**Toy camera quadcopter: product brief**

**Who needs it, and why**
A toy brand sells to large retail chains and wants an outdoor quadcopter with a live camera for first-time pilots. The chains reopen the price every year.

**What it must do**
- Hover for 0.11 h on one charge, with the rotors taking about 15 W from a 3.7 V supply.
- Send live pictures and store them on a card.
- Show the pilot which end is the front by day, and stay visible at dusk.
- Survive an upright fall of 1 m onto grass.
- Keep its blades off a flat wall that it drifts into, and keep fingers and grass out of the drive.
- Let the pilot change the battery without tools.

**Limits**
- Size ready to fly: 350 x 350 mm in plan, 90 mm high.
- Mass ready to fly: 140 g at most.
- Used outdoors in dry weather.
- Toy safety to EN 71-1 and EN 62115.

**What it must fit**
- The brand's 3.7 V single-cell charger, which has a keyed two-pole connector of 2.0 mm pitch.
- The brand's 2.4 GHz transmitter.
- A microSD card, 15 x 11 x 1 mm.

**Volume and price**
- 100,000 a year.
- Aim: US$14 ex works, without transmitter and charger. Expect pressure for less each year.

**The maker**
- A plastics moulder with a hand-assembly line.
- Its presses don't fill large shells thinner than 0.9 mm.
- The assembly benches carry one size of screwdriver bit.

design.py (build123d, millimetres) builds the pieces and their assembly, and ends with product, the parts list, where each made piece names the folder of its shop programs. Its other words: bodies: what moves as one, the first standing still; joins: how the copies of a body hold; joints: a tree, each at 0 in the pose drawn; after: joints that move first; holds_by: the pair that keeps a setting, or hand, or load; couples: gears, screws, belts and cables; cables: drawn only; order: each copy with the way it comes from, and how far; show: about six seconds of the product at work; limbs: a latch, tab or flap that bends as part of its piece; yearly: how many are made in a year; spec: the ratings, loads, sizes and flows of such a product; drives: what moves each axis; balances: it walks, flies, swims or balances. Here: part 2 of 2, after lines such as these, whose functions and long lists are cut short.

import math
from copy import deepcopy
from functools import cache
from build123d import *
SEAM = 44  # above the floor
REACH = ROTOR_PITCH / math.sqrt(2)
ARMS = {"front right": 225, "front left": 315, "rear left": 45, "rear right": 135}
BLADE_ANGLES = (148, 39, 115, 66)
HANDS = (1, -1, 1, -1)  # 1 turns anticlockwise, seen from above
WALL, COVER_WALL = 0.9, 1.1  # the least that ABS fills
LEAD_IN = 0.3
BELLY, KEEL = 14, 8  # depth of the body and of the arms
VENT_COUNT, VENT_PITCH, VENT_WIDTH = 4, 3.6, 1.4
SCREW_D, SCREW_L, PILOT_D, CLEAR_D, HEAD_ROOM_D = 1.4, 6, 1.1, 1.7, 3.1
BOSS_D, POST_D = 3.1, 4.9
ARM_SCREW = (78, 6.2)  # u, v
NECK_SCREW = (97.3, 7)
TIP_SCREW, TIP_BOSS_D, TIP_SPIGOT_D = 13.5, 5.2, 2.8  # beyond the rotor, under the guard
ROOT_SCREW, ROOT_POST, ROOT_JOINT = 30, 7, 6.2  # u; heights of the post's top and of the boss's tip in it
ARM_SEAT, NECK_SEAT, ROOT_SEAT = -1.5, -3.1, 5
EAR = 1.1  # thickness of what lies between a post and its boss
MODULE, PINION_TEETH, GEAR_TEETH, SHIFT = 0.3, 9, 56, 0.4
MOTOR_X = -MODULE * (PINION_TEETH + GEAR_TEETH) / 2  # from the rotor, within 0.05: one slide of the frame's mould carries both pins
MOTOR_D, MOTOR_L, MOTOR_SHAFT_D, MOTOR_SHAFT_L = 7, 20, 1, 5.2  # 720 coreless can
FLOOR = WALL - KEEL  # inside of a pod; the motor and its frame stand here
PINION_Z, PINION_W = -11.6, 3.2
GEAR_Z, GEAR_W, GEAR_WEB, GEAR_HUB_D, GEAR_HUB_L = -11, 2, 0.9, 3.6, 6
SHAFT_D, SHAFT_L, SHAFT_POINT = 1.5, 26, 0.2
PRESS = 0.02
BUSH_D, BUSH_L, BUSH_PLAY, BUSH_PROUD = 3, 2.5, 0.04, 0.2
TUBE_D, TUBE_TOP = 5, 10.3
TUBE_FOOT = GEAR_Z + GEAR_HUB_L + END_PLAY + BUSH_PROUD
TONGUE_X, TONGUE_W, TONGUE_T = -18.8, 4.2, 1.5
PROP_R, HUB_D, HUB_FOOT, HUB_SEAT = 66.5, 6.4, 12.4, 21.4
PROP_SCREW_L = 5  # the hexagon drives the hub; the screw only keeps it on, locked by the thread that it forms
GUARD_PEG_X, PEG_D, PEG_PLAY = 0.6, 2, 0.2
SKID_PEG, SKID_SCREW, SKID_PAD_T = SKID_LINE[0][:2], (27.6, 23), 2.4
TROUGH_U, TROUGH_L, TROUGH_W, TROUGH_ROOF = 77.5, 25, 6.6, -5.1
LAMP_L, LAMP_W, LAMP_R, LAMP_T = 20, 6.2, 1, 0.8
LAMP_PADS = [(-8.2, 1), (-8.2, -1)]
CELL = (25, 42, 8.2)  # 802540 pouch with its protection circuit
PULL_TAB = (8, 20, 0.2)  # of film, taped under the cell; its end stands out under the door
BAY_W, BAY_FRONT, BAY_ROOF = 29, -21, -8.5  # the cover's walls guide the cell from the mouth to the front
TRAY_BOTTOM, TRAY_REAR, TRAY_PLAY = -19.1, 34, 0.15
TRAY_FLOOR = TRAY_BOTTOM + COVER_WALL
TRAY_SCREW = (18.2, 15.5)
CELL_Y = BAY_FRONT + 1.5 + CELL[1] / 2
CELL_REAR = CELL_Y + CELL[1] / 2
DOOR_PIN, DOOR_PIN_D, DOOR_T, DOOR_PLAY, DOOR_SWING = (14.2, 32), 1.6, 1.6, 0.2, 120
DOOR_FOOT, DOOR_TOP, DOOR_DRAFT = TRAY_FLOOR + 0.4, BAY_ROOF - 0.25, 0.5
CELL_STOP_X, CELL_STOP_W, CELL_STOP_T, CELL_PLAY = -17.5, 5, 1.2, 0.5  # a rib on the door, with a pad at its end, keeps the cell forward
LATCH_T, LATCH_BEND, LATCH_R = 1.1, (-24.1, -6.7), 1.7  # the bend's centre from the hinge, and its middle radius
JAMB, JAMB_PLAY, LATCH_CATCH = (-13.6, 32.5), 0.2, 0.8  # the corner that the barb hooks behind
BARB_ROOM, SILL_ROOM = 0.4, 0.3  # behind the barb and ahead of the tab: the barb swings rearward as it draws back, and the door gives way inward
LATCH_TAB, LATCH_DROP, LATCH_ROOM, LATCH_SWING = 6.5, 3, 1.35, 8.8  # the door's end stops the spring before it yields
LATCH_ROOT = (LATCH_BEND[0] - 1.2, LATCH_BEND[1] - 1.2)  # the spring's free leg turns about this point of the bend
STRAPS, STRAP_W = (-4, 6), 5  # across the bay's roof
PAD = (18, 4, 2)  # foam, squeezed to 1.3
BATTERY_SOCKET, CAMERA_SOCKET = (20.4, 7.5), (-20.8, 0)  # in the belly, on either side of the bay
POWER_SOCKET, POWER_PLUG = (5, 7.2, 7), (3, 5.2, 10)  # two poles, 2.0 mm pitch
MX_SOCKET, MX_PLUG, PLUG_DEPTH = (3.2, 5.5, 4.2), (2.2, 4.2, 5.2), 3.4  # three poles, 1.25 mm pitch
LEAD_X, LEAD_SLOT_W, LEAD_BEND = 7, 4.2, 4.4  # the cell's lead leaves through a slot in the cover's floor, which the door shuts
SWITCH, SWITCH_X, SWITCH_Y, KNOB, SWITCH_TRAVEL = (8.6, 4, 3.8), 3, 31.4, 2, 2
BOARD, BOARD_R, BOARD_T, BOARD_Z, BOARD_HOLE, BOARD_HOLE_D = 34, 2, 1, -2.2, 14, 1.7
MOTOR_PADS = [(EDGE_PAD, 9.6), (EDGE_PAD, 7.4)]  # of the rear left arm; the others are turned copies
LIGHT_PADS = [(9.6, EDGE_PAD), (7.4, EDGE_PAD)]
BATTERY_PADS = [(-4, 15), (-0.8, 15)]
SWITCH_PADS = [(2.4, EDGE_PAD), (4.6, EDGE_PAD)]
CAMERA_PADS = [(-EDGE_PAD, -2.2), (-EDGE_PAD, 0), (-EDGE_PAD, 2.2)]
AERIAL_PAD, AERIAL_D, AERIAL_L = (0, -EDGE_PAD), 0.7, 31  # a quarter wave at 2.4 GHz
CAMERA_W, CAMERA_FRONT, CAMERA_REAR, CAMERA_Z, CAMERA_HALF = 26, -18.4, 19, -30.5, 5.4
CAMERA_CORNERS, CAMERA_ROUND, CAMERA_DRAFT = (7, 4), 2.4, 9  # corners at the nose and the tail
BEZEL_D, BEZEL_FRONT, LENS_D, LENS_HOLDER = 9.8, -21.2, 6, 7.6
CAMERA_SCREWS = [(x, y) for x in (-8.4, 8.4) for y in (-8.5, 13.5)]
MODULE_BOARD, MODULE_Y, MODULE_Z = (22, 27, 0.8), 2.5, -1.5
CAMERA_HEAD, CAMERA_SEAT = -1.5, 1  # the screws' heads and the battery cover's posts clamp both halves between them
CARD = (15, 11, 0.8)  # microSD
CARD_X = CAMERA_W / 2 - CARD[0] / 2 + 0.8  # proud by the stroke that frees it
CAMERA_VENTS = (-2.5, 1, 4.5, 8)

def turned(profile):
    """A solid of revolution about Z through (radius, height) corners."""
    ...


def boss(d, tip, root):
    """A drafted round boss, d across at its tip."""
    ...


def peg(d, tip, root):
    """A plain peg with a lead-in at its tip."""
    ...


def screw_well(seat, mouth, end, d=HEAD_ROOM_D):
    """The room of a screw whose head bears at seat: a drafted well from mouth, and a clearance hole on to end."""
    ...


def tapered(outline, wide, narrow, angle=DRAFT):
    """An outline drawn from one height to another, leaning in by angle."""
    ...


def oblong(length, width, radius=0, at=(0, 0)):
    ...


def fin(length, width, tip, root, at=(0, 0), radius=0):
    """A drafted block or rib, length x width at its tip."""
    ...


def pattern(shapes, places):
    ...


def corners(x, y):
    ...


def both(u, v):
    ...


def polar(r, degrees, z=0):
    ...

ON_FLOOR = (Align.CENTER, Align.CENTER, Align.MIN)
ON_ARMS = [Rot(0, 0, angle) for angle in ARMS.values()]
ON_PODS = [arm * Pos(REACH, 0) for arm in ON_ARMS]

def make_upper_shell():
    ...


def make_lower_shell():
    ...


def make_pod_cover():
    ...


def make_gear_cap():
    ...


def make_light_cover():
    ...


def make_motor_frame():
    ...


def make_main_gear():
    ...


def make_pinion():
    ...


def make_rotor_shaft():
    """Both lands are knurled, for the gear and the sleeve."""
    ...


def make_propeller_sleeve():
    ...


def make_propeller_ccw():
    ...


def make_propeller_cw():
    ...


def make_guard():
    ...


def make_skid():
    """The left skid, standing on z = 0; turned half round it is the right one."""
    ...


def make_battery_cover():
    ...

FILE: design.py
def make_battery_door():
    """About its hinge, shut."""
    (bend_x, bend_y), inner, outer = LATCH_BEND, LATCH_R - LATCH_T / 2, LATCH_R + LATCH_T / 2
    jamb_x, jamb_y = JAMB[0] - DOOR_PIN[0], JAMB[1] - DOOR_PIN[1]
    face, land, tooth, sill = jamb_x + JAMB_PLAY, jamb_y - BARB_ROOM, jamb_x - LATCH_CATCH, TRAY_REAR + SILL_ROOM - DOOR_PIN[1]
    edge, stop = face + LATCH_T + LATCH_ROOM, CELL_REAR + CELL_PLAY - DOOR_PIN[1]
    with BuildPart() as door:
        with BuildSketch() as plan:
            Rectangle(-edge, DOOR_T, align=(Align.MAX, Align.CENTER))
            # The rib and pad that keep the cell forward
            with Locations((CELL_STOP_X, stop)):
                Rectangle(CELL_STOP_T, -stop, align=(Align.CENTER, Align.MIN))
                Rectangle(CELL_STOP_W, CELL_STOP_T, align=(Align.CENTER, Align.MIN))
            # The hairpin: in from the door, round the bend, and out past the barb to the tab
            with BuildLine():
                Polyline((bend_x + outer, bend_y), (bend_x + outer, 0), (bend_x + inner, 0), (bend_x + inner, bend_y))
                ThreePointArc((bend_x + inner, bend_y), (bend_x, bend_y - inner), (bend_x - inner, bend_y))
                Polyline((bend_x - inner, bend_y), (face + LATCH_T, land), (face + LATCH_T, LATCH_TAB), (face, LATCH_TAB), (face, land),
                         (tooth, land), (tooth, land - 0.4), (face + 0.5, land - 2.6), (bend_x - outer, bend_y))
                ThreePointArc((bend_x - outer, bend_y), (bend_x, bend_y - outer), (bend_x + outer, bend_y))
            make_face()
        add(tapered(plan.sketch, DOOR_FOOT, DOOR_TOP, DOOR_DRAFT))
        # The tab reaches down behind the cover's floor, where a finger finds it and the door stops
        add(tapered(oblong(LATCH_T, LATCH_TAB - sill, 0, (face + LATCH_T / 2, (LATCH_TAB + sill) / 2)), DOOR_FOOT, DOOR_FOOT - LATCH_DROP, DOOR_DRAFT))
        knuckle = TRAY_FLOOR + 0.05
        add(turned([(0, knuckle), (1.1, knuckle), (1.1, DOOR_FOOT), (1, DOOR_TOP), (0, DOOR_TOP)]))
        add([peg(DOOR_PIN_D, DOOR_TOP + 1.5, DOOR_TOP), peg(DOOR_PIN_D, knuckle - 1.3, knuckle)])
    return door.part


def make_battery_pad():
    with BuildPart() as pad:
        with BuildSketch():
            Rectangle(*PAD[:2])
        extrude(amount=PAD[2])
    return pad.part


# ---- Camera, about the lens' height

def camera_outline(inset):
    with BuildSketch() as outline:
        with Locations((0, (CAMERA_FRONT + CAMERA_REAR) / 2)):
            Rectangle(CAMERA_W - 2 * inset, CAMERA_REAR - CAMERA_FRONT - 2 * inset)
        fillet(vertices().group_by(Axis.Y)[0], CAMERA_CORNERS[0] - inset)
        fillet(vertices().group_by(Axis.Y)[-1], CAMERA_CORNERS[1] - inset)
    return outline.sketch


def camera_bowl(side, inset):
    bowl = tapered(camera_outline(inset), 0, side * (CAMERA_HALF - inset), CAMERA_DRAFT)
    return bowl.fillet(CAMERA_ROUND - inset, bowl.faces().sort_by(Axis.Z)[-(side > 0)].edges())


def along_y(profile):
    """A solid of revolution about Y through (radius, y) corners."""
    return turned(profile).rotate(Axis.X, -90)


def camera_ports(side):
    """The lens' bore, the vents, and the slots for the card and the lead."""
    r = LENS_D / 2 + 0.1
    ports = [along_y([(0, BEZEL_FRONT - 1.5), (r + 0.5, BEZEL_FRONT - 1), (r + 0.5, BEZEL_FRONT), (r, BEZEL_FRONT + 0.6), (r, CAMERA_FRONT + 3.5), (0, CAMERA_FRONT + 3.5)])]
    ports += [fin(12, VENT_WIDTH, side * (CAMERA_HALF + 0.5), 0, (0, y), 0.6) for y in CAMERA_VENTS]
    if side > 0:
        ports += [fin(4, CARD[1] + 0.6, 0.9, -1, (CAMERA_W / 2, MODULE_Y)), fin(4, 3, 1.2, -1, (-CAMERA_W / 2, MODULE_Y))]
    else:
        ports += [fin(4, CARD[1] + 0.6, -0.7, 1, (CAMERA_W / 2, MODULE_Y))]
    return ports


def camera_wells(side):
    places = [Pos(*at) for at in CAMERA_SCREWS]
    return pattern([screw_well(CAMERA_HEAD, -CAMERA_HALF - 1, 0) if side < 0 else screw_well(CAMERA_SEAT, TRAY_BOTTOM - CAMERA_Z + 1, -1, BOSS_D + 0.2)], places)


def camera_half(side):
    places, r = [Pos(*at) for at in CAMERA_SCREWS], BEZEL_D / 2
    far = side * CAMERA_HALF
    with BuildPart() as half:
        add(camera_bowl(side, 0))
        bezel = along_y([(0, BEZEL_FRONT), (r - 0.6, BEZEL_FRONT), (r - 0.1, BEZEL_FRONT + 0.6), (r + 0.4, CAMERA_FRONT + 3.4), (0, CAMERA_FRONT + 3.4)])
        add(bezel.split(Plane.XY, Keep.TOP if side > 0 else Keep.BOTTOM))
        # Posts for the four screws and ribs that trap the module
        fittings = pattern([boss(POST_D + 0.2, 0, far)], places)
        fittings += [fin(2.6, 1, 0, far, (math.copysign(CAMERA_W / 2 - 1.4, x), y)) for x, y in CAMERA_SCREWS]
        grip = MODULE_Z if side < 0 else MODULE_Z + MODULE_BOARD[2] + 0.1
        ribs = [fin(7, COVER_WALL, grip, far - side * COVER_WALL / 2, (0, MODULE_Y + y)) for y in (-12, 12)]
        add(camera_bowl(side, COVER_WALL).cut(*fittings), mode=Mode.SUBTRACT)
        add(ribs)
        if side > 0:
            add(pattern([boss(POST_D + 0.6, TRAY_BOTTOM - CAMERA_Z - 0.2, CAMERA_HALF - COVER_WALL)], places))
            add(pattern([peg(CLEAR_D + 1.6, -0.5, 0)], places[::3]))
        else:
            add(pattern([boss(CLEAR_D + 1.6 + PEG_PLAY, -0.7, 0)], places[::3]), mode=Mode.SUBTRACT)
        add(camera_ports(side) + camera_wells(side), mode=Mode.SUBTRACT)
    return half.part


def make_camera_top():
    return camera_half(1)


def make_camera_bottom():
    return camera_half(-1)


# ---- Boards

def make_flight_board():
    with BuildPart() as board:
        with BuildSketch():
            RectangleRounded(BOARD, BOARD, BOARD_R)
            with GridLocations(2 * BOARD_HOLE, 2 * BOARD_HOLE, 2, 2):
                Circle(BOARD_HOLE_D / 2, mode=Mode.SUBTRACT)
        extrude(amount=BOARD_T)
    return board.part


def make_lamp_board():
    with BuildPart() as board:
        with BuildSketch():
            RectangleRounded(LAMP_L, LAMP_W, LAMP_R)
        extrude(amount=LAMP_T)
    return board.part


# ---- Bought parts

def tapping_screw(d, length):
    r, head, high = d / 2, 0.95 * d, 0.83 * d
    with BuildPart() as screw:
        add(turned([(0, -length), (0.15, -length), (r, 0.8 * d - length), (r, 0), (head, 0), (head, 0.55 * high), (0.7 * head, high), (0, high)]))
        with Locations(Pos(0, 0, high), Pos(0, 0, high) * Rot(0, 0, 90)):
            Box(d, 0.22 * d, 0.8 * d, mode=Mode.SUBTRACT)
    return screw.part


def make_motor():
    with BuildPart() as can:
        Cylinder(MOTOR_D / 2, MOTOR_L, align=ON_FLOOR)
        chamfer(can.edges().filter_by(GeomType.CIRCLE), LEAD_IN)
        Cylinder(MOTOR_SHAFT_D / 2 + 0.02, MOTOR_L - 3, align=ON_FLOOR, mode=Mode.SUBTRACT)
    return can.part


def make_motor_shaft():
    with BuildPart() as shaft:
        add(peg(MOTOR_SHAFT_D, -MOTOR_SHAFT_L, MOTOR_L - 3.1))
    return shaft.part


def make_bush():
    with BuildPart() as bush:
        Cylinder(BUSH_D / 2, BUSH_L, align=ON_FLOOR)
        Cylinder((SHAFT_D + BUSH_PLAY) / 2, BUSH_L, align=ON_FLOOR, mode=Mode.SUBTRACT)
        chamfer(bush.edges().filter_by(GeomType.CIRCLE), 0.15)
    return bush.part


def make_battery():
    with BuildPart() as cell:
        Box(*CELL, align=ON_FLOOR)
        fillet(cell.edges(), 1.5)
        with Locations((0, (CELL[1] + PULL_TAB[1]) / 2 - 1, 0)):
            Box(PULL_TAB[0], PULL_TAB[1] + 2, PULL_TAB[2], align=ON_FLOOR)
    return cell.part


def socket(size, plug):
    """A keyed socket with its mouth on z = 0."""
    with BuildPart() as housing:
        Box(*size, align=ON_FLOOR)
        Box(plug[0], plug[1], PLUG_DEPTH, align=ON_FLOOR, mode=Mode.SUBTRACT)
        with Locations((plug[0] / 2, plug[1] / 4, 0)):
            Box(0.6, 0.8, PLUG_DEPTH, align=ON_FLOOR, mode=Mode.SUBTRACT)
    return housing.part


def plug(size):
    with BuildPart() as housing:
        with Locations((0, 0, PLUG_DEPTH - size[2])):
            Box(size[0] + 2 * PRESS, *size[1:], align=ON_FLOOR)
        with Locations((size[0] / 2, size[1] / 4, 0)):
            Box(0.5, 0.7, PLUG_DEPTH, align=ON_FLOOR)
    return housing.part


def make_switch():
    with BuildPart() as case:
        Box(*SWITCH)
        with Locations((0, SWITCH[1] / 2, 0)):
            Box(KNOB + SWITCH_TRAVEL, 4, KNOB + 0.1, mode=Mode.SUBTRACT)
        with Locations(*[(x, -SWITCH[1] / 2 - 0.9, 0) for x in (-2, 0, 2)]):
            Box(0.6, 1.8, 0.3)
    return case.part


def make_switch_knob():
    with BuildPart() as knob:
        with Locations((0, 3.05, 0)):
            Box(KNOB, 6, KNOB)
    return knob.part


def make_aerial():
    """Up from its pad, then along the front left arm."""
    rise = 4.5
    with BuildPart() as aerial:
        with BuildLine():
            FilletPolyline((0, 0, 0), (0, 0, rise), polar(AERIAL_L - rise, -38, rise), radius=2.5)
        with BuildSketch():
            Circle(AERIAL_D / 2)
        sweep()
    return aerial.part


def make_camera_module():
    top = MODULE_Z + MODULE_BOARD[2]
    with BuildPart() as module:
        with BuildSketch(Plane.XY.offset(MODULE_Z)):
            with Locations((0, MODULE_Y)):
                Rectangle(*MODULE_BOARD[:2])
            with Locations(*CAMERA_SCREWS):
                RectangleRounded(POST_D + 0.8, POST_D + 0.8, 2, mode=Mode.SUBTRACT)
            with Locations(*[(x + math.copysign(2, x), y + math.copysign(2, y)) for x, y in CAMERA_SCREWS]):
                Rectangle(POST_D + 4.8, POST_D + 0.8, mode=Mode.SUBTRACT)
        extrude(amount=MODULE_BOARD[2])
        # Card holder above; video encoder and Wi-Fi radio below; the socket for the three-wire lead, above too
        with Locations((4.5, MODULE_Y, top)):
            Box(13, CARD[1] + 1.5, 1.6, align=ON_FLOOR)
        with Locations((CARD_X, MODULE_Y, 0.1)):
            Box(CARD[0], CARD[1], CARD[2] - 2 * PRESS, mode=Mode.SUBTRACT)
        with Locations((-3.5, MODULE_Y - 3.5, MODULE_Z - 0.5), (3.5, MODULE_Y + 4.5, MODULE_Z - 0.5)):
            Box(7, 7, 1)
        with Locations((-9.5, MODULE_Y, top)):
            Box(2.4, 4.6, 2, align=ON_FLOOR)
    return module.part


def make_camera_lens():
    back = MODULE_Y - MODULE_BOARD[1] / 2
    with BuildPart() as holder:
        add(along_y([(1.6, BEZEL_FRONT + 1.2), (LENS_D / 2, BEZEL_FRONT + 0.6), (LENS_D / 2, back - 3), (0, back - 3), (0, BEZEL_FRONT + 2.2), (1.6, BEZEL_FRONT + 2.2)]))
        with Locations((0, back - 1.5, 0)):
            Box(LENS_HOLDER, 3, LENS_HOLDER)
    return holder.part


def make_lens_glass():
    with BuildPart() as glass:
        with BuildSketch():
            with BuildLine():
                TangentArc((0, BEZEL_FRONT + 0.8), (1.6, BEZEL_FRONT + 1.4), tangent=(1, 0))
                Polyline((1.6, BEZEL_FRONT + 1.4), (1.6, BEZEL_FRONT + 2.2), (0, BEZEL_FRONT + 2.2), (0, BEZEL_FRONT + 0.8))
            make_face()
        revolve(axis=Axis.Y)
    return glass.part


def make_memory_card():
    with BuildPart() as card:
        Box(*CARD)
    return card.part


# ---- Places

BODY = Pos(0, 0, SEAM)
ARM_PLACES = [BODY * arm for arm in ON_ARMS]
PODS = [BODY * pod for pod in ON_PODS]
ROTORS = [Pos(pod.position) * Rot(0, 0, angle) for pod, angle in zip(PODS, BLADE_ANGLES)]
CAMERA = BODY * Pos(0, 0, CAMERA_Z)
SWITCH_PLACE = BODY * Pos(SWITCH_X, SWITCH_Y, -SWITCH[2] / 2)
POWER_PLACE = BODY * Pos(*BATTERY_SOCKET, -BELLY)
UPWARD = Rot(180, 0, 0)

if __name__ == "__main__":
    pod_cover, gear_cap, light_cover, lamp_board = make_pod_cover(), make_gear_cap(), make_light_cover(), make_lamp_board()
    frame, motor, motor_shaft, pinion, gear = make_motor_frame(), make_motor(), make_motor_shaft(), make_pinion(), make_main_gear()
    shaft, bush, sleeve, guard, skid = make_rotor_shaft(), make_bush(), make_propeller_sleeve(), make_guard(), make_skid()
    ccw, cw = make_propeller_ccw(), make_propeller_cw()
    screw, prop_screw = tapping_screw(SCREW_D, SCREW_L), tapping_screw(SCREW_D, PROP_SCREW_L)
    assembly = Compound(children=[
        BODY * make_lower_shell(),  # Lower shell-1
        BODY * make_upper_shell(),  # Upper shell-1
        *[pod * pod_cover for pod in PODS],  # Pod cover
        *[pod * gear_cap for pod in PODS],  # Gear cap
        *[pod * frame for pod in PODS],  # Motor frame
        *[pod * Pos(MOTOR_X, 0, FLOOR) * motor for pod in PODS],  # Motor
        *[pod * Pos(MOTOR_X, 0, FLOOR) * motor_shaft for pod in PODS],  # Motor shaft
        *[pod * Pos(MOTOR_X, 0, PINION_Z) * pinion for pod in PODS],  # Pinion
        *[pod * Pos(0, 0, GEAR_Z) * Rot(0, 0, 180 / GEAR_TEETH) * gear for pod in PODS],  # Main gear
        *[pod * Pos(0, 0, GEAR_Z) * shaft for pod in PODS],  # Rotor shaft
        *[pod * Pos(0, 0, z) * bush for z in (TUBE_FOOT - BUSH_PROUD, TUBE_TOP + BUSH_PROUD - BUSH_L) for pod in PODS],  # Bush
        *[rotor * sleeve for rotor in ROTORS],  # Propeller sleeve
        ROTORS[0] * ccw,  # Red propeller CCW-1
        ROTORS[1] * cw,  # Red propeller CW-1
        ROTORS[2] * ccw,  # White propeller CCW-1
        ROTORS[3] * cw,  # White propeller CW-1
        *[rotor * Pos(0, 0, HUB_SEAT) * prop_screw for rotor in ROTORS],  # Propeller screw
        *[pod * guard for pod in PODS[:2]],  # Red guard
        *[pod * guard for pod in PODS[2:]],  # White guard
        *[Rot(0, 0, angle) * skid for angle in (0, 180)],  # Skid
        *[arm * Pos(TROUGH_U, 0, TROUGH_ROOF) * UPWARD * lamp_board for arm in ARM_PLACES],  # Lamp board
        *[arm * Pos(TROUGH_U, 0) * light_cover for arm in ARM_PLACES],  # Light cover
        BODY * Pos(0, 0, BOARD_Z) * make_flight_board(),  # Flight board-1
        BODY * Pos(*AERIAL_PAD, BOARD_Z + BOARD_T) * make_aerial(),  # Aerial-1
        SWITCH_PLACE * make_switch(),  # Power switch-1
        SWITCH_PLACE * Pos(SWITCH_TRAVEL / 2, 0) * make_switch_knob(),  # Switch knob-1
        POWER_PLACE * socket(POWER_SOCKET, POWER_PLUG),  # Battery socket-1
        POWER_PLACE * plug(POWER_PLUG),  # Battery plug-1
        BODY * Pos(*CAMERA_SOCKET, -BELLY) * socket(MX_SOCKET, MX_PLUG),  # Camera socket-1
        BODY * Pos(*CAMERA_SOCKET, -BELLY) * plug(MX_PLUG),  # Camera plug-1
        BODY * Pos(0, CELL_Y, TRAY_FLOOR) * make_battery(),  # Battery-1
        BODY * Pos(0, STRAPS[0], BAY_ROOF - PAD[2]) * make_battery_pad(),  # Battery pad-1
        BODY * make_battery_cover(),  # Battery cover-1
        BODY * Pos(*DOOR_PIN) * make_battery_door(),  # Battery door-1
        CAMERA * make_camera_top(),  # Camera top-1
        CAMERA * make_camera_bottom(),  # Camera bottom-1
        CAMERA * make_camera_module(),  # Camera module-1
        CAMERA * make_camera_lens(),  # Camera lens-1
        CAMERA * make_lens_glass(),  # Lens glass-1
        CAMERA * Pos(CARD_X, MODULE_Y, 0.1) * make_memory_card(),  # Memory card-1
        *[arm * side * Pos(0, 0, ARM_SEAT) * UPWARD * screw for arm in ARM_PLACES for side in both(*ARM_SCREW)],  # Shell screw
        *[arm * Pos(ROOT_SCREW, 0, ROOT_SEAT) * UPWARD * screw for arm in ARM_PLACES],  # Root screw
        *[arm * side * Pos(0, 0, NECK_SEAT) * UPWARD * screw for arm in ARM_PLACES for side in both(*NECK_SCREW)],  # Pod screw
        *[pod * Pos(TIP_SCREW, 0, ARM_SEAT) * UPWARD * screw for pod in PODS],  # Guard screw
        *[pod * Pos(TONGUE_X, 0, TONGUE_T) * screw for pod in PODS],  # Frame screw
        *[BODY * at * Pos(0, 0, BOARD_Z + BOARD_T) * screw for at in corners(BOARD_HOLE, BOARD_HOLE)],  # Board screw
        *[BODY * at * Pos(0, 0, -BELLY - EAR) * UPWARD * screw for at in corners(*TRAY_SCREW)],  # Cover screw
        *[BODY * at * Pos(0, 0, -BELLY - SKID_PAD_T) * UPWARD * screw for at in corners(*SKID_SCREW)],  # Skid screw
        *[CAMERA * Pos(*at, CAMERA_HEAD) * UPWARD * screw for at in CAMERA_SCREWS],  # Camera screw
    ])


# ---- The product

def at(place, x=0, y=0, z=0):
    return [round(v, 3) for v in (place * Pos(x, y, z)).position]


def wire(d, colour, place, *route):
    """A lead through (point, direction) pairs."""
    turn = Location((0, 0, 0), place.orientation)
    return {"d": d, "finish": f"{colour} plastic", "through": [["airframe", at(place, *point), at(turn, *Vector(way).normalized())] for point, way in route]}


UP, DOWN, INBOARD, BOARD_TOP = (0, 0, 1), (0, 0, -1), (-1, 0, 0), BOARD_Z + BOARD_T


def to_pad(pad, high):
    """The end of an arm's lead: along the arm, past the post at its root, and down into its pad."""
    u, v, _ = Vector(pad).rotate(Axis.Z, -45)
    return [((40, v, high), INBOARD), ((u + 3.4, v, BOARD_TOP + 3.4), INBOARD), ((u, v, BOARD_TOP), DOWN)]


def arm_leads(arm, hand, front):
    motor, top, lamp = REACH + MOTOR_X, FLOOR + MOTOR_L, TROUGH_U + LAMP_PADS[0][0]
    leads = []
    for v, pad, colour in zip((1.3, -1.3), MOTOR_PADS, ("red", "blue") if hand < 0 else ("white", "black")):
        leads += [wire(0.6, colour, arm, ((motor - 1.9, v, top), (-0.8, 0, 0.6)), ((motor - 3.2, v, top + 0.45), INBOARD), ((motor - 5.1, v, top - 1.45), DOWN), ((motor - 5.1, v, 5.9), DOWN),
                       ((motor - 7.3, v, 3.7), INBOARD), ((ARM_SCREW[0], v / 2 - 1, 3.7), INBOARD), *to_pad(pad, 2))]
    for (_, v), pad, colour in zip(LAMP_PADS[::-1], LIGHT_PADS, ("red", "black") if front else ("yellow", "white")):
        leads += [wire(0.5, colour, arm, ((lamp, v, TROUGH_ROOF), UP), ((lamp, v, -0.6), UP), ((lamp - 2.6, v, 2), INBOARD), *to_pad(pad, 1))]
    return leads


def body_leads():
    leads = []
    (x, y), plug_end, exit_z = BATTERY_SOCKET, PLUG_DEPTH - POWER_PLUG[2] - BELLY, TRAY_FLOOR + LEAD_BEND
    for k, pad, colour in zip((-1, 1), BATTERY_PADS, ("red", "black")):
        # The cell's lead, 50 mm: down through the cover's floor, and along the belly to its plug
        bend, drop = LEAD_BEND + 1 - k, CELL_REAR + LEAD_BEND
        low = plug_end - bend
        leads += [wire(1.4, colour, BODY, ((LEAD_X + k, CELL_REAR, exit_z), (0, 1, 0)), ((LEAD_X + k, drop, TRAY_FLOOR), DOWN), ((LEAD_X + k, drop, plug_end), DOWN),
                       ((LEAD_X + k + bend, drop, low), (1, 0, 0)), ((x, drop - 7, low), (0, -1, 0)), ((x, y + k + bend, low), (0, -1, 0)), ((x, y + k, plug_end), UP))]
        # The socket's lead arches over the board
        start, end, high = Vector(x, y + k), Vector(pad), 3.5 - k
        way = (end - start).normalized()
        tops = [((*tuple(p)[:2], high + LEAD_BEND), way) for p in (start + way * LEAD_BEND, end - way * LEAD_BEND)]
        leads += [wire(1.4, colour, BODY, ((x, y + k, POWER_SOCKET[2] - BELLY), UP), ((x, y + k, high), UP), *tops, ((*pad, high), DOWN), ((*pad, BOARD_TOP), DOWN))]
    for x, pad, colour in zip((-2, 0), SWITCH_PADS, ("red", "black")):
        leads += [wire(0.6, colour, BODY, ((SWITCH_X + x, SWITCH_Y - SWITCH[1] / 2 - 1.8, -SWITCH[2] / 2), (0, -1, 0)), ((pad[0], pad[1] + 2.6, BOARD_TOP + 2.6), (0, -1, 0)), ((*pad, BOARD_TOP), DOWN))]
    for k, pad, colour in zip((-1, 0, 1), CAMERA_PADS, ("yellow", "black", "red")):
        x, y = CAMERA_SOCKET[0], CAMERA_SOCKET[1] + 1.25 * k
        leads += [wire(0.6, colour, BODY, ((x, y, MX_SOCKET[2] - BELLY), UP), ((x, y, BOARD_TOP), UP), (((x + pad[0]) / 2, (y + pad[1]) / 2, BOARD_TOP + 2.7), (pad[0] - x, pad[1] - y, 0)), ((*pad, BOARD_TOP), DOWN))]
        inlet = (MODULE_Y + 0.8 * k, CAMERA_Z + 0.6)
        leads += [wire(0.6, colour, BODY, ((x, y, PLUG_DEPTH - MX_PLUG[2] - BELLY), DOWN), ((-CAMERA_W / 2 - 1, *inlet), (1, 0, 0)), ((-10.7, *inlet), (1, 0, 0)))]
    return leads


def copies(piece, count):
    return [f"{piece}-{n}" for n in range(1, count + 1)]


def drive_steps(n):
    """One drive is built aside: bushes, motor with pinion, shaft with gear, sleeve."""
    return [{"group": f"motor {n}", "steps": [{"put": [f"Motor-{n}", f"Motor shaft-{n}"]}, {"put": [f"Pinion-{n}"], "from": DOWN, "travel": 8}]},
            {"group": f"spindle {n}", "steps": [{"put": [f"Main gear-{n}"]}, {"put": [f"Rotor shaft-{n}"], "from": UP, "travel": 10}]},
            {"group": f"drive {n}", "steps": [{"put": [f"Motor frame-{n}"]}, {"put": [f"Bush-{n}"], "from": DOWN, "travel": 8}, {"put": [f"Bush-{n + 4}"], "from": UP, "travel": 8},
                                              {"put": [f"@motor {n}"], "from": UP, "travel": 30}, {"put": [f"@spindle {n}"], "from": DOWN, "travel": 30}, {"put": [f"Propeller sleeve-{n}"], "from": UP, "travel": 8}]}]


def step(names, way, travel):
    return {"put": names, "from": way, "travel": travel}


def made(folder, material, finish):
    return {"folder": folder, "material": material, "finish": finish}


def bought_screw(d, length):
    return {"bought": f"TAPPING {d}x{length}"}


RED, WHITE, BLACK = "#f0321e plastic", "white plastic", "#101214 plastic"
PROPELLERS = ["Red propeller CCW-1", "Red propeller CW-1", "White propeller CCW-1", "White propeller CW-1"]
GUARDS = copies("Red guard", 2) + copies("White guard", 2)
NUMBERED = list(enumerate(ARMS, 1))
MOTOR = "720 coreless brushed motor, 7 x 20 mm, 3.7 V, 50000 rpm, 0.8 ohm winding, knurled shaft"
SLIDE_SWITCH = "slide switch, one pole, 2 mm travel, 0.5 A"
CAMERA_UNIT = "720p Wi-Fi camera module with lens and push-push microSD holder, 3.7 V, 0.3 A"

product = {
    "name": "Striker toy camera quadcopter drone",
    "yearly": 100000,
    "balances": True,
    "pieces": {
        "Lower shell": made("lower_shell", "ABS", RED),
        "Upper shell": made("upper_shell", "ABS", RED),
        "Pod cover": made("pod_cover", "ABS", RED),
        "Gear cap": made("gear_cap", "PP", RED),
        "Motor frame": made("motor_frame", "acetal (POM)", WHITE),  # it doesn't swell, so the socket keeps its grip on a warm motor
        "Pinion": made("pinion", "PA6", WHITE),
        "Main gear": made("main_gear", "acetal (POM)", WHITE),
        "Rotor shaft": made("rotor_shaft", "stainless steel 304", "stainless steel"),
        "Propeller sleeve": made("propeller_sleeve", "acetal (POM)", WHITE),
        "Red propeller CCW": made("propeller_ccw", "PP", RED),
        "Red propeller CW": made("propeller_cw", "PP", RED),
        "White propeller CCW": made("propeller_ccw", "PP", WHITE),
        "White propeller CW": made("propeller_cw", "PP", WHITE),
        "Red guard": made("guard", "PP", RED),
        "White guard": made("guard", "PP", WHITE),
        "Skid": made("skid", "PP", RED),
        "Light cover": made("light_cover", "PP", "clear"),  # translucent
        "Battery cover": made("battery_cover", "ABS", RED),
        "Battery door": made("battery_door", "ABS", RED),
        "Battery pad": made("battery_pad", "foam", "black foam"),
        "Camera top": made("camera_top", "ABS", BLACK),
        "Camera bottom": made("camera_bottom", "ABS", BLACK),
        "Flight board": made("flight_board", "FR4", "red plastic"),
        "Lamp board": made("lamp_board", "FR4", "black plastic"),
        "Motor": {"bought": MOTOR, "material": "steel", "finish": "nickel", "grams": 3.2},
        "Motor shaft": {"bought": MOTOR, "material": "steel", "finish": "steel", "grams": 0.13},
        "Bush": {"bought": "oiled sintered bronze bush 1.5 x 3 x 2.5", "material": "sintered bronze", "finish": "bronze", "grams": 0.09},
        "Battery": {"bought": "lithium polymer battery 802540, 3.7 V 0.6 Ah 25C, with protection circuit, thermistor, 50 mm lead and pull tab", "finish": "aluminium", "grams": 16},
        "Battery socket": {"bought": "keyed wire-end socket, 2 poles, 2.0 mm pitch, 9 A", "material": "PA6", "finish": WHITE, "grams": 0.3},
        "Battery plug": {"bought": "keyed wire-end plug, 2 poles, 2.0 mm pitch, 9 A", "material": "PA6", "finish": WHITE, "grams": 0.1},
        "Camera socket": {"bought": "keyed socket, 3 poles, 1.25 mm pitch", "material": "PA6", "finish": WHITE, "grams": 0.1},
        "Camera plug": {"bought": "keyed plug, 3 poles, 1.25 mm pitch", "material": "PA6", "finish": WHITE, "grams": 0.1},
        "Aerial": {"bought": "wire aerial, 2.4 GHz, 0.7 x 31 mm", "material": "copper", "finish": BLACK, "grams": 0.05},
        "Power switch": {"bought": SLIDE_SWITCH, "finish": "nickel", "grams": 0.3},
        "Switch knob": {"bought": SLIDE_SWITCH, "finish": BLACK, "grams": 0.03},
        "Camera module": {"bought": CAMERA_UNIT, "material": "FR4", "finish": "green paint", "grams": 2.6},
        "Camera lens": {"bought": CAMERA_UNIT, "finish": BLACK, "grams": 0.6},
        "Lens glass": {"bought": CAMERA_UNIT, "material": "glass", "finish": "#a01028 plastic", "grams": 0.02},  # clear glass with a red coating
        "Memory card": {"bought": "microSD card, 4 GB", "finish": BLACK, "grams": 0.25},
        **{f"{name} screw": bought_screw(SCREW_D, SCREW_L) for name in ("Shell", "Root", "Pod", "Guard", "Frame", "Board", "Cover", "Skid", "Camera")},
        "Propeller screw": bought_screw(SCREW_D, PROP_SCREW_L),
    },
    "bodies": {
        "airframe": ["Lower shell-1"],
        **{f"{arm} rotor": [f"Main gear-{n}", f"Rotor shaft-{n}", f"Propeller sleeve-{n}", PROPELLERS[n - 1], f"Propeller screw-{n}"] for n, arm in NUMBERED},
        **{f"{arm} motor": [f"Motor shaft-{n}", f"Pinion-{n}"] for n, arm in NUMBERED},
        "door": ["Battery door-1"],
        "knob": ["Switch knob-1"],
    },
    "joins": [
        *[[f"{a}-{n}", f"{b}-{n}", how] for n, _ in NUMBERED for a, b, how in (
            ("Motor", "Motor frame", "press"), ("Bush", "Motor frame", "press"), ("Pinion", "Motor shaft", "press"), ("Main gear", "Rotor shaft", "press"), ("Propeller sleeve", "Rotor shaft", "press"))],
        *[[f"Bush-{n + 4}", f"Motor frame-{n}", "press"] for n, _ in NUMBERED],
        *[[f"{cover}-{n}", "Lower shell-1", "snap"] for n, _ in NUMBERED for cover in ("Gear cap", "Light cover")],
        ["Camera socket-1", "Lower shell-1", "glue"],
        ["Battery pad-1", "Lower shell-1", "glue"],
        ["Battery-1", "Battery cover-1", "rests"],  # under its foam pad; with the door open and the plug drawn it slides out by its tab
        # Sprung contacts hold the plugs and the card, and a hand takes them out
        *[[f"{name} plug-1", f"{name} socket-1", "press"] for name in ("Battery", "Camera")],
        ["Memory card-1", "Camera module-1", "press"],
        ["Camera lens-1", "Camera module-1", "glue"],
        ["Lens glass-1", "Camera lens-1", "glue"],
        ["Aerial-1", "Flight board-1", "solder"],
    ],
    "joints": [
        *[{"name": f"{arm} rotor", "type": "hinge", "on": "airframe", "moves": f"{arm} rotor", "at": at(PODS[n - 1]), "axis": [0, 0, HANDS[n - 1]]} for n, arm in NUMBERED],
        *[{"name": f"{arm} motor", "type": "hinge", "on": "airframe", "moves": f"{arm} motor", "at": at(PODS[n - 1], MOTOR_X), "axis": [0, 0, HANDS[n - 1]]} for n, arm in NUMBERED],
        {"name": "door", "type": "hinge", "on": "airframe", "moves": "door", "at": at(BODY, *DOOR_PIN, -BELLY), "axis": DOWN, "range": [0, DOOR_SWING], "after": {"latch": LATCH_SWING}, "holds_by": ["Battery door-1", "Battery cover-1"]},
        {"name": "switch", "type": "slide", "on": "airframe", "moves": "knob", "at": at(SWITCH_PLACE), "axis": [-1, 0, 0], "range": [0, SWITCH_TRAVEL], "holds_by": ["Switch knob-1", "Power switch-1"]},
    ],
    "limbs": [{"name": "latch", "of": "Battery door-1", "box": [[JAMB[0] - DOOR_PIN[0] - 2, LATCH_BEND[1] - 2 * LATCH_R, DOOR_FOOT - LATCH_DROP - 1], [LATCH_ROOT[0], LATCH_TAB + 1, BAY_ROOF]],
               "at": at(BODY * Pos(*DOOR_PIN), *LATCH_ROOT, (DOOR_FOOT + DOOR_TOP) / 2), "axis": DOWN, "range": [0, LATCH_SWING]}],
    "couples": [{"follows": f"{arm} motor", "drive": f"{arm} rotor", "ratio": -GEAR_TEETH / PINION_TEETH, "between": [f"Pinion-{n}", f"Main gear-{n}"]} for n, arm in NUMBERED],
    # A motor has 0.8 ohm, 0.69 mV s of back EMF, and 0.69 mN m for each ampere over 0.1; it drives through 56 : 9 at 90%. It bears 1.2 A lasting.
    # Transistor, shunt and leads add 0.14 ohm to each motor; cell, protection and plug add 0.08 ohm to all.
    # Hover takes 3.8 mN m at 4700 rpm: 1.08 A, and 2.1 + 0.9 = 3.0 V at the motor, which the cell gives down to 3.5 V. The winding then loses 0.9 W.
    # At full throttle a charged cell (4.2 V) gives 1.4 A, 5350 rpm and 1.3 times the weight; at 3.7 V, 4900 rpm and 1.1 times.
    # A standing motor would draw 4.1 A. The controller reads each motor's shunt and holds it to 2 A, which is the peak; after 0.3 s at that limit it cuts all four.
    "drives": [{"joint": f"{arm} rotor", "by": [f"Motor-{n}", f"Motor shaft-{n}"], "rated": 0.0042, "peak": 0.0073, "speed": 5350 * 6} for n, arm in NUMBERED],

    # Rails: VBAT, 3.7 V from the cell through its plug, 4.3 A in hover, 6 A at full throttle, 8.5 A with all four motors at their limit; VSW, VBAT through the power switch, 0.35 A; +3V0 from U4 on VSW, 40 mA.
    # Each motor: VBAT and its own low-side transistor and shunt, by two leads in its arm. Each lamp: VBAT and Q5, by two leads in its arm.
    # Camera: VSW, ground and trigger, through the belly socket. Gyro, accelerometer and receiver are on the flight board, on +3V0.
    # With the switch off the controller is dead and the gates' pull-downs hold the motors and lamps off.
    # The leads are soldered to the boards, and a bead of glue beside each pad takes their pull
    "cables": [lead for n, place in enumerate(ARM_PLACES) for lead in arm_leads(place, HANDS[n], n < 2)] + body_leads(),
    "order": [
        {"put": ["Lower shell-1"]},
        step(copies("Lamp board", 4), DOWN, 15), step(copies("Light cover", 4), DOWN, 15), step(copies("Gear cap", 4), DOWN, 15),
        *[part for n, _ in NUMBERED for part in (*drive_steps(n), step([f"@drive {n}"], UP, 20))],
        step(copies("Frame screw", 4), UP, 25),
        step(["Camera socket-1", "Battery socket-1"], DOWN, 12), step(["Power switch-1", "Switch knob-1"], UP, 10),
        step(["Flight board-1"], UP, 20), step(copies("Board screw", 4), UP, 15), step(["Aerial-1"], UP, 10),
        step(copies("Pod cover", 4), UP, 30), step(copies("Pod screw", 8), DOWN, 20),
        step(["Upper shell-1"], UP, 25), step(copies("Shell screw", 8), DOWN, 20), step(copies("Root screw", 4), DOWN, 30),
        step(["Battery pad-1"], DOWN, 12),
        {"group": "bay", "steps": [{"put": ["Battery cover-1"]}, step(["Battery-1"], UP, 15), step(["Battery door-1"], UP, 15)]},
        step(["@bay"], DOWN, 15), step(copies("Cover screw", 4), DOWN, 20), step(["Battery plug-1"], DOWN, 12),
        {"group": "camera", "steps": [{"put": ["Camera bottom-1"]}, step(["Camera module-1", "Camera lens-1", "Lens glass-1"], UP, 12), step(["Camera top-1"], UP, 12), step(["Memory card-1"], (1, 0, 0), 18)]},
        step(["@camera"], DOWN, 10), step(copies("Camera screw", 4), DOWN, 20), step(["Camera plug-1"], DOWN, 12),
        step(copies("Skid", 2), DOWN, 40), step(copies("Skid screw", 4), DOWN, 35),
        step(GUARDS, UP, 25), step(copies("Guard screw", 4), DOWN, 20),
        step(PROPELLERS, UP, 25), step(copies("Propeller screw", 4), UP, 15),
    ],
    "show": [
        {"move": {"switch": SWITCH_TRAVEL}, "seconds": 0.5},
        {"light": True, "seconds": 0.5},
        {"move": {f"{arm} rotor": 720 for arm in ARMS}, "seconds": 1.5},
        {"move": {f"{arm} rotor": 4320 for arm in ARMS}, "seconds": 3.5, "steady": True},
    ],
    "spec": {"size": [318, 318, 68], "grams": 136, "volts": 3.7, "watts": 16, "run_hours": 0.11, "use": "toy, outdoor"},
}
